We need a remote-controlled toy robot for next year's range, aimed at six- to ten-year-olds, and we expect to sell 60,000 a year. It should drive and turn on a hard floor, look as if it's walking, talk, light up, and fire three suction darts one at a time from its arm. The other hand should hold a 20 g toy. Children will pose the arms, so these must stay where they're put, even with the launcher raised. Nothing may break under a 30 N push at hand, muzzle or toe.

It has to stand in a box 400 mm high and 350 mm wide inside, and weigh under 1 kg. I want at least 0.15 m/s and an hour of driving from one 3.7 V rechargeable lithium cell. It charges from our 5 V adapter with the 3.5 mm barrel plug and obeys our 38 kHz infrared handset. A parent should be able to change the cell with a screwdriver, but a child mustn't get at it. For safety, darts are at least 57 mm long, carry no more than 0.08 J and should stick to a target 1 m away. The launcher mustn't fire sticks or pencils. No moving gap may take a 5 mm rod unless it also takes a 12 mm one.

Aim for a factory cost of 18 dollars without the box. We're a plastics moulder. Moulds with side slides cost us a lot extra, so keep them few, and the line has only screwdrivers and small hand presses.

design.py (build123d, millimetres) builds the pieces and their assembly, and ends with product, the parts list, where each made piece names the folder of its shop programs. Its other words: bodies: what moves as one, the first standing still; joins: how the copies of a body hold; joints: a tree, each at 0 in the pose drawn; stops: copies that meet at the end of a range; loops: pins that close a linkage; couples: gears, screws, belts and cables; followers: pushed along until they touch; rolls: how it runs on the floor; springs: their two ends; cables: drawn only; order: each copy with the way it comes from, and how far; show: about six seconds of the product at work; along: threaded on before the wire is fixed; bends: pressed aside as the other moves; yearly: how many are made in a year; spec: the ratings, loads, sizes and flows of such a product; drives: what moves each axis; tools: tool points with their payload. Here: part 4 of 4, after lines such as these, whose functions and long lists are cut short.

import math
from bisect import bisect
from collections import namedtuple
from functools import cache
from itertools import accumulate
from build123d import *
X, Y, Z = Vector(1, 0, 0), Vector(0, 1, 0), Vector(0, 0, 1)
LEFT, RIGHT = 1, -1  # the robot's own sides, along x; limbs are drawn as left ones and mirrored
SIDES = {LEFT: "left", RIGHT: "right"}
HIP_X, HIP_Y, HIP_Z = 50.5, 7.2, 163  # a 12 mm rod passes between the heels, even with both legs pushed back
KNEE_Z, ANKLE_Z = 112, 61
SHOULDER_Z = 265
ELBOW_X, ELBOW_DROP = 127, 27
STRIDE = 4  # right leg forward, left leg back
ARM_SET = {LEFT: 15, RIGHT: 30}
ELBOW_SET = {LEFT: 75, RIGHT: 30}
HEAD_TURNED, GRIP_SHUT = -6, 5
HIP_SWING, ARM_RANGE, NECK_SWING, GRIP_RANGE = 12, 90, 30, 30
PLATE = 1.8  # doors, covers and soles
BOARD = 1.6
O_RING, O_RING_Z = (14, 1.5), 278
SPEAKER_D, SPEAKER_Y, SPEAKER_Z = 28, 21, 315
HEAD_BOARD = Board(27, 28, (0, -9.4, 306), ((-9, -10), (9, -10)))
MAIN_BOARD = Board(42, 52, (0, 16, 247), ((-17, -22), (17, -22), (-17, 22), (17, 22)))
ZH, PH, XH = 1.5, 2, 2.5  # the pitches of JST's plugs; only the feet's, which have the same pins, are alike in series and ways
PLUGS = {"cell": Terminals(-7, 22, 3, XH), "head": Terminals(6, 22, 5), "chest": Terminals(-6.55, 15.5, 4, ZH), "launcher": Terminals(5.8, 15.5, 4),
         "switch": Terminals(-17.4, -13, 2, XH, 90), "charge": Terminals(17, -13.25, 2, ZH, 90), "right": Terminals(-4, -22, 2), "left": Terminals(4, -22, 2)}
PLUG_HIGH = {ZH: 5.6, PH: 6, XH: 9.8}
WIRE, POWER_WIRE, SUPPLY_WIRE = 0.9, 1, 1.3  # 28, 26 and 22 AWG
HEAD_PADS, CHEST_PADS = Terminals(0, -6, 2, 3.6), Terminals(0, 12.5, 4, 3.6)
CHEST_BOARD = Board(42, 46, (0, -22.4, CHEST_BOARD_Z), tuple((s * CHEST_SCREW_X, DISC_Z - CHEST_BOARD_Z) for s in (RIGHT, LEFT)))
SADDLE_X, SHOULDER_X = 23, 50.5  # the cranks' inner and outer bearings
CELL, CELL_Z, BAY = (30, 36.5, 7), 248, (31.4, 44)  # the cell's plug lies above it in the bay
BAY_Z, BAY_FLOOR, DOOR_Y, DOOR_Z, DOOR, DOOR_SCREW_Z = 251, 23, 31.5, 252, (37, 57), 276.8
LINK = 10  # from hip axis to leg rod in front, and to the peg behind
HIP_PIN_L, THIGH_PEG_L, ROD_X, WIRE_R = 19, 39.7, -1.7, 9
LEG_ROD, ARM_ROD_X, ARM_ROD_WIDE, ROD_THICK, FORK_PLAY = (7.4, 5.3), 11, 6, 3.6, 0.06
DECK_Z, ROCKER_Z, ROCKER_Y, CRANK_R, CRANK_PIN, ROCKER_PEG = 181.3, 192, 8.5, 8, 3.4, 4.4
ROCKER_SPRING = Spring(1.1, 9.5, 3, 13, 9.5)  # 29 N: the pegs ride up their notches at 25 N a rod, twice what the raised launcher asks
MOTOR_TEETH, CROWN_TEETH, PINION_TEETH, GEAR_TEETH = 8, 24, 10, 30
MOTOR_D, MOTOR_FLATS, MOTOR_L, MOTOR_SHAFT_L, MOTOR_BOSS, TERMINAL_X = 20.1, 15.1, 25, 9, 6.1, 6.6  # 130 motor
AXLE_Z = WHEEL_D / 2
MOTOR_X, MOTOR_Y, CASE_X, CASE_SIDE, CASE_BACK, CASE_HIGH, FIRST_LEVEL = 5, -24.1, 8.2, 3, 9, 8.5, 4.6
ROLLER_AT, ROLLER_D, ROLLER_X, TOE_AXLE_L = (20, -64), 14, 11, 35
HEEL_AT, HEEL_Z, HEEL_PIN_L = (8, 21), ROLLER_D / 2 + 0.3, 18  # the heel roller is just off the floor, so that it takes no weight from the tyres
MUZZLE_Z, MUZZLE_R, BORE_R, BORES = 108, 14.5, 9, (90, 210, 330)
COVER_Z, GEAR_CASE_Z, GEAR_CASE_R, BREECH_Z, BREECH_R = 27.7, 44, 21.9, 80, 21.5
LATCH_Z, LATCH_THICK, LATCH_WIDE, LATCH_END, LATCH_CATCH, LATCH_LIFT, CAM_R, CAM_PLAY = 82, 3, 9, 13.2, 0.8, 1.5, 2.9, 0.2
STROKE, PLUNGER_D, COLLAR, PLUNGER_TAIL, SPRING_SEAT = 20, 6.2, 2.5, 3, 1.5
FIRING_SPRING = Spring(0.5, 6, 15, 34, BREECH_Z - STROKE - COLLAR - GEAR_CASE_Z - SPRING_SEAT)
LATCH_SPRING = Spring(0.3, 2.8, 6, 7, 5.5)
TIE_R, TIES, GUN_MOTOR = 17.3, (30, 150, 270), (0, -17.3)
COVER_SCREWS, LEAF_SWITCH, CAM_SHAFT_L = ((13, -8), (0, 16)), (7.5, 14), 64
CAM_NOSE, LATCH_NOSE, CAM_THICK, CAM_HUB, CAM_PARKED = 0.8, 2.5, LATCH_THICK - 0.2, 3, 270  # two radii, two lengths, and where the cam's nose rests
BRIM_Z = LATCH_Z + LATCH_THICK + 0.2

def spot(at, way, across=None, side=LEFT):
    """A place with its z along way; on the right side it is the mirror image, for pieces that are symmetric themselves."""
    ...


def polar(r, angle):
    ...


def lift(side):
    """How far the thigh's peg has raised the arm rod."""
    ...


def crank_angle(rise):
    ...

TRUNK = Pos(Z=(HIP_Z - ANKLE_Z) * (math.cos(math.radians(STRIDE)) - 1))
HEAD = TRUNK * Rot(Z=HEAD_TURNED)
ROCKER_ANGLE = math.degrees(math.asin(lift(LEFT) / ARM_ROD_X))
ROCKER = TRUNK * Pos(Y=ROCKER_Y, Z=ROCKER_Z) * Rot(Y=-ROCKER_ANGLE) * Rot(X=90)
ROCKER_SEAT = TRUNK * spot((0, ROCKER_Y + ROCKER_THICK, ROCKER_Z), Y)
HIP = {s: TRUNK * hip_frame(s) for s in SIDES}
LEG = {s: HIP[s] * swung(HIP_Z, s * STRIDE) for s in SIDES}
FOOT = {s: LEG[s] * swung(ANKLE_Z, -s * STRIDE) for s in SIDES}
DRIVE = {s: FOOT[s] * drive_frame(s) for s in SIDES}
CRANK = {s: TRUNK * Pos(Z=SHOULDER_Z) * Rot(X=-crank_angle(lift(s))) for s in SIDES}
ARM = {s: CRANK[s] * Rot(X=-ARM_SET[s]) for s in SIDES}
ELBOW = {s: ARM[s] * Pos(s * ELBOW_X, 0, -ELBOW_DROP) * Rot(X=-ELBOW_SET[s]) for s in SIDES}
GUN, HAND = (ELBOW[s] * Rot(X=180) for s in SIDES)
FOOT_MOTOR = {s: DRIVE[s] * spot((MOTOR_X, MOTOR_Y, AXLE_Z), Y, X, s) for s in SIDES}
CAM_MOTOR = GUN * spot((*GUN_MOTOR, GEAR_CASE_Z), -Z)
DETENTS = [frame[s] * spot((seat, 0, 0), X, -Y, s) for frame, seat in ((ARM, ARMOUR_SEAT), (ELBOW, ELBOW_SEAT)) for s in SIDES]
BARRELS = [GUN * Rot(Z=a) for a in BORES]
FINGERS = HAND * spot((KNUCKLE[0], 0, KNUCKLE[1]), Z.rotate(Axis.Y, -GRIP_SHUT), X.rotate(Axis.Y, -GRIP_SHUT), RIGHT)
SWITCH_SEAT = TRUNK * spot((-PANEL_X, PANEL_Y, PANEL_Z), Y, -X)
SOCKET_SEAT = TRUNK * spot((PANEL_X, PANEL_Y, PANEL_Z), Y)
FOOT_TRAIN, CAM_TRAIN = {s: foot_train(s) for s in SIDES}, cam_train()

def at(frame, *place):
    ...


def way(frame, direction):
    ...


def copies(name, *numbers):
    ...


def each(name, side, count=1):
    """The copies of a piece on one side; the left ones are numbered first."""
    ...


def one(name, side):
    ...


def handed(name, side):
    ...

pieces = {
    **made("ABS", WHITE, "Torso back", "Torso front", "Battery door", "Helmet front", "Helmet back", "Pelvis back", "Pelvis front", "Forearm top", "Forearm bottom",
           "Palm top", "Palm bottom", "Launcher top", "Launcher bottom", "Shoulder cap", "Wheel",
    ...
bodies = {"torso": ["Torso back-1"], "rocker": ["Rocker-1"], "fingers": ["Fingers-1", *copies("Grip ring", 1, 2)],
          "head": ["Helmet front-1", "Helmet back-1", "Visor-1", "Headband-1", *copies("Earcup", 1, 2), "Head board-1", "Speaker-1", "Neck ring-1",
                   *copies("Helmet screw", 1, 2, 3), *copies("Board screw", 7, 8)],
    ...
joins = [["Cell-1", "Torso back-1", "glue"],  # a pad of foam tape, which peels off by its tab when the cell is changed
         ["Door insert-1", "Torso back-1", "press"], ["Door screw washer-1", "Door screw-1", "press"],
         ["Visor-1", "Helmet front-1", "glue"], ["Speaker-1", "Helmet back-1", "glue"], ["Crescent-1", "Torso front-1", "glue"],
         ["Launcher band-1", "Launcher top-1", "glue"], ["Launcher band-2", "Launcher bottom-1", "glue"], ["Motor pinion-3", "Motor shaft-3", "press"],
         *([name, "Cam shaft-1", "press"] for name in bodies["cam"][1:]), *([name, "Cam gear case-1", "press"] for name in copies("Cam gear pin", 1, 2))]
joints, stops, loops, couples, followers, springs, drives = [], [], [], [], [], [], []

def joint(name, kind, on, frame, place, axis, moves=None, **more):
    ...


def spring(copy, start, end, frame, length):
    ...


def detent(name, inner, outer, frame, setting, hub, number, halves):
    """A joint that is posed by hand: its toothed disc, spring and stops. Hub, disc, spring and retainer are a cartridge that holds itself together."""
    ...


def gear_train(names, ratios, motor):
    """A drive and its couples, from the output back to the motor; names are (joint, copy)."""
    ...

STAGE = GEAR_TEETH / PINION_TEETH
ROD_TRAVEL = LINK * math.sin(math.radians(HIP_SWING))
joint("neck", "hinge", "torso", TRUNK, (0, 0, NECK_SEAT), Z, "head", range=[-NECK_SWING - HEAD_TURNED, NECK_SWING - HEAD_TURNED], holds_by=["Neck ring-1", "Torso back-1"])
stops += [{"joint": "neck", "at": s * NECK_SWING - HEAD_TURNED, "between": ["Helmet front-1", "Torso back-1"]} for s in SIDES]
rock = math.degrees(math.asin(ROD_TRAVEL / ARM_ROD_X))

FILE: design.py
for s, side in SIDES.items():
    leg, foot, rod, arm, slider, crank = (f"{side} {name}" for name in ("leg", "foot", "leg rod", "arm", "arm rod", "crank"))
    bodies.update({
        leg: [handed("leg inner", s), handed("leg outer", s), *each("Leg screw", s, 4), one("Knee cap", s), one("Thigh peg", s)], rod: each("Leg rod", s),
        foot: [*(handed(name, s) for name in ("foot inner", "foot outer", "sole", "gear cover")), *each("Foot screw", s, 2), *each("Gear cover screw", s, 3),
               *(one(name, s) for name in ("Toe window", "Ankle cap", "Ankle pin", "Rod pin", "Gear pin", "Motor"))],
        f"{side} wheels": [one("Axle", s), one("Output gear", s), *each("Wheel", s, 2), *each("Tyre", s, 2)], f"{side} rollers": [one("Toe axle", s), *each("Roller", s, 2)],
        f"{side} heel roller": [one("Heel pin", s), one("Heel roller", s)],
        f"{side} third gear": each("Compound gear", s, 2)[1:], f"{side} second gear": each("Compound gear", s, 2)[:1], f"{side} crown gear": each("Crown gear", s),
        f"{side} motor": [one("Motor shaft", s), one("Motor pinion", s)], slider: each("Arm rod", s), crank: each("Shoulder crank", s),
        arm: [*(handed(name, s) for name in ("armour front", "armour back", "upper arm front", "upper arm back")), *each("Armour screw", s, 2),
              *(one(name, s) for name in ("Shoulder cap", "Upper arm screw", "Elbow peg"))]})
    joins += [[one(f"{name} cap", s), handed(shell, s), "glue"]  # solvent, so that a child can't pull them off
              for name, shell in (("Knee", "leg outer"), ("Ankle", "foot outer"), ("Shoulder", "armour front"))]
    joins.append([handed("hip block", s), "Pelvis back-1", "glue"])
    joins += [[a, b, "press"] for a, b in (  # on knurls, but for the tyres and the inner and heel rollers, which their slots keep on
        (one("Thigh peg", s), handed("leg inner", s)), (one("Heel roller", s), one("Heel pin", s)),
        *((one(name, s), handed("hip block", s)) for name in ("Hip bolt", "Hip pin")), (one("Ankle pin", s), handed("foot outer", s)), (one("Motor pinion", s), one("Motor shaft", s)),
        *((name, one("Axle", s)) for name in (one("Output gear", s), *each("Wheel", s, 2))), *zip(each("Tyre", s, 2), each("Wheel", s, 2)),
        *((name, one("Toe axle", s)) for name in each("Roller", s, 2)))]

    # The leg and its rod are a parallelogram. The thigh's peg lifts the arm rod, which tips the rocker and swings the arm.
    swing = [-HIP_SWING - s * STRIDE, HIP_SWING - s * STRIDE]
    arm_swing = [end * crank_angle(ROD_TRAVEL) + crank_angle(lift(s)) for end in (-1, 1)]
    joint(f"{side} hip", "hinge", "torso", HIP[s], (s * -7, 0, HIP_Z), X, leg, range=swing, holds_by="load")  # the feet's drives move and hold it, by way of the floor
    joint(f"{side} ankle", "hinge", leg, FOOT[s], (0, 0, ANKLE_Z), -X, foot, range=swing)
    joint(rod, "hinge", "torso", HIP[s], (s * -4, -LINK, HIP_Z), X, range=swing)
    joint(slider, "slide", "torso", TRUNK, (s * ARM_ROD_X, 0, DECK_Z), Z, range=[-ROD_TRAVEL - lift(s), ROD_TRAVEL - lift(s)])
    joint(f"{side} arm swing", "hinge", "torso", CRANK[s], (s * SHOULDER_X, 0, 0), X, crank, range=arm_swing)
    stops += [{"joint": f"{side} hip", "at": end, "between": [handed("leg inner", s), one("Hip pin", s)]} for end in swing]
    loops += [{"between": [rod, foot], "at": at(FOOT[s], s * -4, -LINK, ANKLE_Z), "axis": way(FOOT[s], X)},
              {"between": [slider, leg], "type": "slot", "at": at(LEG[s], s * -38.4, LINK, HIP_Z), "axis": way(HIP[s], X), "along": way(HIP[s], Y)},
              {"between": [slider, "rocker"], "type": "slot", "at": at(ROCKER, s * ARM_ROD_X, 0, 2.5), "axis": [0, 1, 0], "along": [1, 0, 0]},
              {"between": [slider, crank], "type": "slot", "at": at(CRANK[s], s * ARM_ROD_X, -CRANK_R, 0), "axis": [1, 0, 0], "along": [0, 1, 0]}]
    detent(f"{side} shoulder", crank, arm, ARM[s], ARM_SET[s], one("Shoulder crank", s), 1 + (s == RIGHT), (handed("armour front", s), handed("armour back", s)))
    detent(f"{side} elbow", arm, f"{side} forearm", ELBOW[s], ELBOW_SET[s], one("Elbow peg", s), 3 + (s == RIGHT),
           [f"{'Launcher' if s == LEFT else 'Forearm'} {name}-1" for name in ("top", "bottom")])

    # Foot drive
    train = [(f"{side} {name}", bodies[f"{side} {name}"][k]) for name, k in (("wheels", 1), ("third gear", 0), ("second gear", 0), ("crown gear", 0), ("motor", 1))]
    for (name, _), place in zip(train, FOOT_TRAIN[s][::-1]):
        joint(name, "hinge", foot, Pos(place.position), (0, 0, 0), X)
    joint(f"{side} motor", "hinge", foot, FOOT_MOTOR[s], (0, 0, 0), Z)
    joint(f"{side} rollers", "hinge", foot, DRIVE[s], (s * ROLLER_AT[0], ROLLER_AT[1], ROLLER_D / 2), X)
    joint(f"{side} heel roller", "hinge", foot, DRIVE[s], (s * HEEL_AT[0], HEEL_AT[1], HEEL_Z), X)
    gear_train(train, [-STAGE] * 3 + [-s * CROWN_TEETH / MOTOR_TEETH], 1 + (s == RIGHT))  # 81 : 1, which gives 123 rpm and 0.18 m/s at the rated load
joint("rocker", "hinge", "torso", ROCKER, (0, 0, 0), Z, range=[-rock - ROCKER_ANGLE, rock - ROCKER_ANGLE])  # it slides back only when the legs are forced
spring("Rocker spring-1", "rocker", "torso", ROCKER_SEAT, ROCKER_SPRING.fitted)
joint("grip", "hinge", "right forearm", FINGERS, (0, 0, 0), -Y, "fingers", range=[-GRIP_SHUT, GRIP_RANGE - GRIP_SHUT], holds_by=["Grip ring-2", "Palm top-1"])
stops += [{"joint": "grip", "at": end, "between": ["Fingers-1", "Palm top-1"]} for end in joints[-1]["range"]]

# Launcher: the cam lifts each latch out of its dart's neck, and the spring throws plunger and dart
train = [("cam", "Output gear-3"), *((f"cam gear {k}", f"Compound gear-{4 + k}") for k in (4, 3, 2, 1)), ("cam motor", "Motor pinion-3")]
for (name, copy), place in zip(train, [*CAM_TRAIN[::-1], CAM_MOTOR]):
    bodies.setdefault(name, [copy])
    joint(name, "hinge", "left forearm", place, (0, 0, 0), -Z)
gear_train(train, [-STAGE] * 4 + [-GEAR_TEETH / MOTOR_TEETH], 3)  # 304 : 1; against the latches' light load that is 40 rpm, or two shots a second
RELEASE = {k: (angle - CAM_PARKED) % 360 for k, angle in enumerate(BORES, 1)}  # where the cam fires each bore
for k, barrel in enumerate(BARRELS, 1):
    latch, plunger, dart = (f"{name} {k}" for name in ("latch", "plunger", "dart"))
    bodies.update({latch: [f"Latch-{k}"], plunger: [f"Plunger-{k}"], dart: [f"Dart stem-{k}", f"Dart cup-{k}"]})
    joins.append([f"Dart cup-{k}", f"Dart stem-{k}", "overmould"])
    joint(latch, "slide", "left forearm", barrel, (BORE_R, 0, LATCH_Z + LATCH_THICK / 2), X, range=[0, LATCH_LIFT + 0.05])
    joint(plunger, "slide", "left forearm", barrel, (BORE_R, 0, BREECH_Z - STROKE), Z, range=[0, STROKE], after={"cam": RELEASE[k]})
    joint(dart, "slide", plunger, barrel, (BORE_R, 0, BRIM_Z + 10), Z, range=[0, 60], after={"cam": RELEASE[k]}, comes_out=True, holds_by=[f"Latch-{k}", f"Dart stem-{k}"])
    stops.append({"joint": plunger, "at": STROKE, "between": [f"Plunger-{k}", "Barrel block-1"]})
    followers.append({"joint": latch, "between": [f"Latch-{k}", "Release cam-1"], "toward": -1})
    spring(f"Latch spring-{k}", latch, "left forearm", barrel * spot((LATCH_END, 0, LATCH_Z + 0.1 + LATCH_THICK / 2), X), LATCH_SPRING.fitted)
    spring(f"Firing spring-{k}", "left forearm", plunger, barrel * Pos(BORE_R, 0, GEAR_CASE_Z + SPRING_SEAT), FIRING_SPRING.fitted)


# Order of assembly. Motors, speaker, switches, socket and small boards come to the line with their leads soldered on, anchored with hot-melt and ending in crimped contacts.
# These pass the bores of peg, crank and hip one at a time as each group is joined on, and click into their keyed plugs at the torso
# Plastic-safe grease goes on gears and detents, and on the walking linkage's rod guides, journals and pins

def put(names, frame=None, direction=None, travel=40, **more):
    step = {"put": [names] if isinstance(names, str) else list(names), **more}
    return {**step, "from": way(frame, direction), "travel": travel} if frame is not None else step


def group(name, *steps):
    return {"group": name, "steps": list(steps)}


def leg_steps(s):
    side, out, gears, wheels, tyres = SIDES[s], X * s, each("Compound gear", s, 2), each("Wheel", s, 2), each("Tyre", s, 2)
    return [
        group(f"{side} motor", put([one("Motor", s), one("Motor shaft", s)]), put(one("Motor pinion", s), DRIVE[s], Y)),
        group(f"{side} gears", put(one("Axle", s)), put(one("Output gear", s), DRIVE[s], -out),
              *(put(name, DRIVE[s], out) for name in (gears[1], one("Gear pin", s), gears[0], one("Crown gear", s), wheels[0], tyres[0])),
              put(wheels[1], DRIVE[s], -out), put(tyres[1], DRIVE[s], -out), put(f"@{side} motor", DRIVE[s], -Y)),
        group(f"{side} drive", put(handed("sole", s)), put(each("Roller", s, 2), DRIVE[s], Z), put(one("Toe axle", s), DRIVE[s], out, 60),
              put(one("Heel roller", s), DRIVE[s], Z), put(one("Heel pin", s), DRIVE[s], out),
              put(f"@{side} gears", DRIVE[s], Z), put(handed("gear cover", s), DRIVE[s], Z),
              put(each("Gear cover screw", s, 3), DRIVE[s], Z)),
        group(f"{side} thigh", put(handed("hip block", s)), put(handed("leg inner", s), LEG[s], out), put([one("Hip bolt", s), one("Thigh peg", s)], LEG[s], out, 60),
              put(one("Hip washer", s), LEG[s], -out), put(one("Hip nut", s), LEG[s], -out), put(one("Leg rod", s), LEG[s], out), put(one("Hip pin", s), LEG[s], out), put(handed("leg outer", s), LEG[s], out),
              put(each("Leg screw", s, 4), LEG[s], -out), put(one("Knee cap", s), LEG[s], out), put(one("Rod pin", s), LEG[s], out, 70)),
        group(f"{side} leg", put(handed("foot outer", s)), put(one("Toe window", s), FOOT[s], -out), put(f"@{side} drive", FOOT[s], -out, 70), put(f"@{side} thigh", FOOT[s], -out, 70),
              put(handed("foot inner", s), FOOT[s], -out), put(each("Foot screw", s, 2), FOOT[s], -out), put(one("Ankle pin", s), FOOT[s], -out, 70),
              put(one("Ankle cap", s), FOOT[s], out))]


def detent_group(name, hub, number):
    return group(name, put(hub), *(put(f"{piece}-{number}", DETENTS[number - 1], Z, 20) for piece in ("Detent disc", "Detent spring", "Spring retainer")))


def arm_steps(s):
    side = SIDES[s]
    return [
        detent_group(f"{side} crank", one("Shoulder crank", s), 1 + (s == RIGHT)),
        group(f"{side} arm", put(handed("armour back", s)), put(f"@{side} crank", ARM[s], -Y), put(f"@{side} forearm", ARM[s], -Y, 50),
              put(handed("armour front", s), ARM[s], -Y, 50), put(each("Armour screw", s, 2), ARM[s], Y), put(one("Shoulder cap", s), ARM[s], -Y))]


order = [
    *leg_steps(LEFT), *leg_steps(RIGHT),
    group("pelvis", put("Pelvis back-1"), put("Rocker pin-1", TRUNK, -Y), put("Rocker spring-1", TRUNK, -Y), put("Rocker-1", TRUNK, -Y), put(copies("Arm rod", 1, 2), TRUNK, -Y),
          *(put(f"@{side} leg", TRUNK, -Y, 130) for side in SIDES.values()),
          put("Pelvis front-1", TRUNK, -Y, 60), put(copies("Pelvis screw", 1, 2, 3, 4), TRUNK, Y)),
    group("cam motor", put(["Motor-3", "Motor shaft-3"]), put("Motor pinion-3", GUN, -Z)),
    group("cam", put("Cam shaft-1"), put("Release cam-1", GUN, Z)),
    group("leaf switch", put(["Leaf switch-1", "Switch leaf-1"])),
    group("cam drive", put("Cam gear case-1"), put(copies("Cam gear pin", 1, 2), GUN, -Z), put("@cam motor", GUN, Z)),
    group("barrels", put("Barrel block-1"), put(copies("Plunger", 1, 2, 3), GUN, -Z, 50), put(copies("Firing spring", 1, 2, 3), GUN, -Z), put("@cam drive", GUN, -Z, 50),
          put(copies("Cam case screw", 1, 2), GUN, -Z, 55), put("@cam", GUN, Z, 70), *(put(f"Compound gear-{k}", GUN, -Z) for k in (5, 6, 7, 8)), put("Output gear-3", GUN, -Z),
          put("Cam gear cover-1", GUN, -Z), put(copies("Cam cover screw", 1, 2), GUN, -Z), put("Index cam-1", GUN, -Z), put("@leaf switch", GUN, -Z), put("Cam cover screw-3", GUN, -Z),
          put(copies("Latch", 1, 2, 3), GUN, Z), put(copies("Latch spring", 1, 2, 3), GUN, Z), put("Muzzle-1", GUN, Z), put(copies("Muzzle screw", 1, 2, 3), GUN, Z)),
    *(step for s, side in SIDES.items() for step in (
        detent_group(f"{side} peg", one("Elbow peg", s), 3 + (s == RIGHT)),
        group(f"{side} elbow", put(handed("upper arm back", s)), put(f"@{side} peg", ARM[s], -Y), put(handed("upper arm front", s), ARM[s], -Y),
              put(one("Upper arm screw", s), ARM[s], Y)))),
    group("left forearm", put("Launcher bottom-1"), put("@barrels", GUN, Y), put("@left elbow", GUN, Y), put("Launcher top-1", GUN, Y),
          put(copies("Launcher screw", 1, 2, 3, 4), GUN, -Y), put("Launcher band-1", GUN, Y), put("Launcher band-2", GUN, -Y)),
    group("fingers", put("Fingers-1"), put("Grip ring-1", FINGERS, Y, 10), put("Grip ring-2", FINGERS, -Y, 10)),
    group("hand", put("Palm bottom-1"), put("Thumb-1", HAND, Y), put("@fingers", HAND, Y), put("Palm top-1", HAND, Y), put("Palm screw-1", HAND, -Y)),
    group("right forearm", put("Forearm bottom-1"), put("@hand", HAND, Y), put("@right elbow", HAND, Y), put("Forearm top-1", HAND, Y), put(copies("Forearm screw", 1, 2, 3), HAND, -Y)),
    *arm_steps(LEFT), *arm_steps(RIGHT),
    group("face", put("Helmet front-1"), put("Visor-1", HEAD, Y), put("Head board-1", HEAD, Y), put(copies("Board screw", 7, 8), HEAD, Y)),
    group("head", put("Helmet back-1"), put("Speaker-1", HEAD, -Y), put("Headband-1", HEAD, -Y), put(copies("Earcup", 1, 2), HEAD, -Y), put("@face", HEAD, -Y),
          put(copies("Helmet screw", 1, 2, 3), HEAD, Y), put("Neck ring-1", HEAD, -Z)),
    group("chest", put("Torso front-1"), put("Crescent-1", TRUNK, Y), put("Chest ring-1", TRUNK, Y), put("Chest lens-1", TRUNK, Y), put("Chest board-1", TRUNK, Y),
          put(copies("Board screw", 5, 6), TRUNK, Y)),
    put("Torso back-1"), put("Door insert-1", TRUNK, Y), put("Slide switch-1", TRUNK, Y), put(copies("Switch screw", 1, 2), TRUNK, Y), put("Charging socket-1", TRUNK, Y), put("Socket nut-1", TRUNK, -Y),
    put("Main board-1", TRUNK, -Y), put(copies("Board screw", 1, 2, 3, 4), TRUNK, -Y), put("@pelvis", TRUNK, -Y, 60),
    *(put(f"@{side} arm", TRUNK, -Y, 70) for side in SIDES.values()), put("@head", TRUNK, -Y, 60), put("@chest", TRUNK, -Y, 70), put(copies("Torso screw", *range(1, 7)), TRUNK, Y),
    put("Cell-1", TRUNK, Y), put("Door screw washer-1", TRUNK, Y),
    put("Battery door-1", TRUNK, Vector(0, 0.8, 0.6), turn={"at": at(TRUNK, 0, DOOR_Y + PLATE, DOOR_Z - DOOR[1] / 2), "axis": [-1, 0, 0], "angle": 30}), put("Door screw-1", TRUNK, Y),
    *(step for k, barrel in enumerate(BARRELS, 1) for step in (
        group(f"dart {k}", put(f"Dart stem-{k}"), put(f"Dart cup-{k}", in_place="poured")), put(f"@dart {k}", GUN, Z, aside={f"Latch-{k}": [LATCH_LIFT * v for v in way(barrel, X)]}))),
]


# Leads

def stations(body, frame, *places):
    return [(body, (frame * Pos(*place)).position) for place in places]


def headings(points):
    """At each point, the way of the circle through it and its neighbours."""
    steps = [b - a for a, b in zip(points, points[1:])]
    return [heading.normalized() for heading in (steps[0], *(a / a.dot(a) + b / b.dot(b) for a, b in zip(steps, steps[1:])), steps[-1])]


def pins(body, frame, board, row, start, out):
    """For each pin of a row on a board, where its wire ends and a point further out."""
    places = [Vector(row.x, row.y) + Vector(polar(row.pitch * (k - (row.ways - 1) / 2), row.angle)) for k in range(row.ways)]
    return [stations(body, frame * spot(board.at, -Y), (p.X, p.Y, start), (p.X, p.Y, start + out)) for p in places]


def plug(name):
    return pins("torso", TRUNK, MAIN_BOARD, PLUGS[name], BOARD + PLUG_HIGH[PLUGS[name].pitch], 1)


def lead(colours, starts, route, tails, d=POWER_WIRE, across=X):
    """Wires that leave a plug, run side by side along a route, and part to their terminals."""
    places = {2: ((-0.5, 0), (0.5, 0)), 3: ((-1, 0), (0, 0), (1, 0)), 4: ((-0.5, -0.5), (-0.5, 0.5), (0.5, 0.5), (0.5, -0.5))}[len(colours)]
    sides = []
    for heading in headings([starts[0][-1][1], *(p for _, p in route), tails[0][0][1]])[1:-1]:
        across = (across - heading * across.dot(heading)).normalized()
        sides.append((across * (d + 0.1), heading.cross(across) * (d + 0.1)))
    for colour, start, tail, (u, v) in zip(colours, starts, tails, places):
        path = [*start, *((body, p + a * u + b * v) for (body, p), (a, b) in zip(route, sides)), *tail]
        through = [[body, [round(c, 2) for c in p], [round(c, 3) for c in heading]] for (body, p), heading in zip(path, headings([p for _, p in path]))]
        yield {"d": d, "finish": f"{colour} pvc", "through": through}


def foot_lead(s):
    side, near, far = SIDES[s], MOTOR_X + TERMINAL_X, MOTOR_X - TERMINAL_X
    mirrored = lambda body, frame, *places: stations(body, frame, *((s * x, y, z) for x, y, z in places))
    route = [*mirrored("torso", TRUNK, (4.5, 1.5, 224), (5.5, -4, 217), (5.8, -5, 206), (5.8, -5.5, 192), (5.5, -6.5, 181), (8, -7, 174.5)),
             *mirrored("torso", HIP[s], (-38.2, 0, HIP_Z + WIRE_R), (-26, 0, HIP_Z + WIRE_R), (-14, 0, HIP_Z + WIRE_R)),
             *mirrored(f"{side} leg", LEG[s], (-6, 0, HIP_Z + WIRE_R), (1, 3, 170), (4, 6, 160), (4, 2, 136), (4, 8, KNEE_Z), (3, 11, 85), (3, 8, ANKLE_Z), (6, -2, 44)),
             *mirrored(f"{side} foot", DRIVE[s], (20, -22, 25), (21.3, -38, 19), (21.3, -53, 18))]
    end = MOTOR_Y - MOTOR_L - 3
    tails = [mirrored(f"{side} foot", DRIVE[s], (16.2, end - 5.6, 16.3), (near, end - 0.8, 14.2), (near, end, AXLE_Z)),
             mirrored(f"{side} foot", DRIVE[s], (14, end - 7.5, 18.5), (2, end - 6, 17.5), (far, end - 2, 15), (far, end, AXLE_Z))]
    return lead(("red", "black"), plug(side), route, tails)


def launcher_lead():
    """Through the hollow crank and elbow peg, on their axes."""
    gun = lambda *places: stations("left forearm", GUN, *places)
    route = [*stations("torso", TRUNK, (8.6, 2.3, SHOULDER_Z - 1.2)), *stations("left crank", CRANK[LEFT], (14, 0, 0), (20, 0, 0), (45, 0, 0), (70, 0, 0)),
             *stations("left arm", ARM[LEFT], (79, 0, -3), (87, 0, -14), (94, 0, -24), (101, 0, -ELBOW_DROP), (110, 0, -ELBOW_DROP), (ELBOW_X - 1, 0, -ELBOW_DROP)),
             *gun((5, 0, 2), (7.5, 0, 8))]
    (mx, my), (sx, sy), tip, tab = GUN_MOTOR, LEAF_SWITCH, GEAR_CASE_Z + MOTOR_L + 2, COVER_Z - PLATE - 4.8
    beside = lambda angle: [(*polar(r, angle), z) for r, z in ((12, 14), (20, 21.5), (23.3, 28), (23.6, 40), (23.6, 62))]
    tails = [gun(*beside(-56), (mx + 11, my, tip - 0.8), (mx + TERMINAL_X + 0.2, my, tip)),
             gun(*beside(-60), (mx + 8, my - 4.5, tip + 1), (mx, my - 4.5, tip + 3), (mx - TERMINAL_X + 1, my - 3, tip + 1.5), (mx - TERMINAL_X, my - 1, tip)),
             *(gun((sx + x + 1, sy - 4, 13), (sx + x, sy + 3.5, tab - 3), (sx + x, sy + 4.5, tab)) for x in (-3, -4.1))]
    return lead(("red", "black", "yellow", "white"), plug("launcher"), route, tails)


def head_lead():
    route = [*stations("torso", TRUNK, (2.5, 2, 271)), *stations("head", HEAD, (0, 0, O_RING_Z - 1), (0, 0, 284), (0, 0, 287), (0, 0, 289.5), (0, 0, 291.5))]
    eyes = [stations("head", HEAD, (0.6 * s, -1.5, 296.5)) + pin[::-1] for s, pin in zip((-1, 1), pins("head", HEAD, HEAD_BOARD, HEAD_PADS, 0, -2))]
    speaker = [stations("head", HEAD, (0.6 * s, 4, 299), (1.5 * s, SPEAKER_Y - 7, SPEAKER_Z - 9.5), (1.5 * s, SPEAKER_Y - 3.7, SPEAKER_Z - 9)) for s in (1, -1)]
    return lead(("orange", "black", "green", "green"), plug("head"), route, eyes + speaker, WIRE)


def trunk(*places):
    return stations("torso", TRUNK, *places)


def cell_lead():
    """The cell's socket is on the back of the main board, and its plug stands up into the bay."""
    x, y, z, end = PLUGS["cell"].x, BAY_FLOOR + 0.75 * CELL[2], MAIN_BOARD.at[2] + PLUGS["cell"].y, CELL_Z + CELL[1] / 2
    tails = [trunk((10 + 1.5 * k, y, end + 0.4), (10 + 1.5 * k, y, end)) for k in (1, 0, -1)]
    starts = pins("torso", TRUNK, MAIN_BOARD, PLUGS["cell"], -PLUG_HIGH[XH], -0.5)
    return lead(("red", "black", "white"), starts, trunk((x + 6.5, y + 1.2, z + 0.8), (5.2, y + 0.6, z + 1.4)), tails, SUPPLY_WIRE, -Z)


def chest_lead():
    """It hangs in a loop, so that it is plugged in with the chest 70 mm away."""
    loop = trunk((-5, 2, 259), (-3, 1.5, 248), (-1, 0.5, 234), (0, -7, 226.5), (0, -13.5, 234), (0, -13, 246), (0, -13, 255))
    return lead(("red", "black", "yellow", "blue"), plug("chest"), loop, [pin[::-1] for pin in pins("torso", TRUNK, CHEST_BOARD, CHEST_PADS, 0, -2)], WIRE)


def panel_lead(name, side, colours, seat, terminals, d):
    y = MAIN_BOARD.at[1] - BOARD - PLUG_HIGH[PLUGS[name].pitch] - 5
    route = trunk((side * 20, y, 235.5), (side * 25, y + 1, 240.5))
    return lead(colours, plug(name), route, [stations("torso", seat, (0, y, z - 2), (0, y, z)) for y, z in terminals], d, Z)


# Rails
#   BAT    3.7 V from the protected cell, through a 2 A resettable fuse and the slide switch, which cuts all but the charger; then it is VCC
#          0.7 A gliding on a level floor, 1.8 A with all three motors at their rated load; the controller starts one motor at a time, which keeps the peak under 3 A
#   +3V3   250 mA from an MCP1700 on VCC, for controller, voice memory and the bridges' logic
#   +5V    from the charging jack, through a 0.5 A resettable fuse and a clamp; a TP4056 gives the cell 255 mA while its thermistor reads 3 to 44 C
# Loads and sensors
#   Each motor      0.53 A, 1.5 A stalled; a DRV8837 (1.8 A), and a resettable fuse of its own that holds 0.6 A and trips at 1.2 A
#   Foot motors     foot leads, through waist, hip and shin; the tyres slip below the rated torque
#   Launcher motor  launcher lead, through crank and elbow peg; its bridge brakes it
#   Leaf switch     an input of the controller, one pulse a shot; launcher lead
#   Speaker, eyes   PAM8302A amplifier, and a controller pin; head lead, through the neck
#   Receiver, lamps an input, and a transistor on the chest board; chest lead
# Cell and switch have JST XH plugs (3 A) and 22 AWG; the motors JST PH (2 A) and 26 AWG (2.2 A); the head a five-way PH with one way empty, and 28 AWG;
# chest (28 AWG) and charging jack (26 AWG) JST ZH (1 A).
# There are no friction brakes, encoders or stop button. The infrared handset that commands the robot is an article of its own, and is left out
cables = [*foot_lead(LEFT), *foot_lead(RIGHT), *launcher_lead(), *head_lead(), *cell_lead(), *chest_lead(),
          *panel_lead("switch", RIGHT, ("red", "red"), SWITCH_SEAT, ((-3, -8), (0, -8)), SUPPLY_WIRE),
          *panel_lead("charge", LEFT, ("red", "black"), SOCKET_SEAT, ((0, -17), (-2.6, -17)), POWER_WIRE)]

product = {
    "name": "Aerla dart-launching toy robot",
    "yearly": 60000,
    "pieces": pieces, "bodies": bodies, "joins": joins, "joints": joints, "stops": stops, "loops": loops, "couples": couples, "followers": followers,
    "springs": springs, "drives": drives, "cables": cables, "order": order,
    "bends": [["Switch leaf-1", "Index cam-1"]],
    "rolls": {"along": [0, -1, 0], "wheels": [[f"{side} {name}", each(tyre, s, 2)[0]] for s, side in SIDES.items() for name, tyre in (("wheels", "Tyre"), ("rollers", "Roller"))]
              + [[f"{side} heel roller", one("Heel roller", s)] for s, side in SIDES.items()]},
    "tools": [{"on": "Fingers-1", "at": at(HAND, 0, 0, 88), "payload_kg": 0.02}, {"on": "Muzzle-1", "at": at(GUN, 0, 0, MUZZLE_Z), "payload_kg": 0.003}],
    "show": [
        {"move": {"left hip": -16, "roll": 40}, "seconds": 0.7}, {"move": {"left hip": 8, "roll": 100}, "seconds": 0.8}, {"move": {"left hip": -4, "roll": 140}, "seconds": 0.5},
        {"move": {"neck": 25, "right shoulder": 30, "right elbow": 30, "grip": 24, "left shoulder": 15, "left elbow": -15}, "seconds": 1.2}, {"light": True, "seconds": 0.3},
        *(step for k in sorted(RELEASE, key=RELEASE.get) for step in ({"move": {"cam": RELEASE[k]}, "seconds": 0.5}, {"move": {f"plunger {k}": STROKE, f"dart {k}": 60}, "seconds": 0.3})),
        {"move": {"cam": 360}, "seconds": 0.3},
    ],
    "spec": {"size": [None, None, 350], "grams": 900, "volts": 3.7, "run_hours": 1},
}
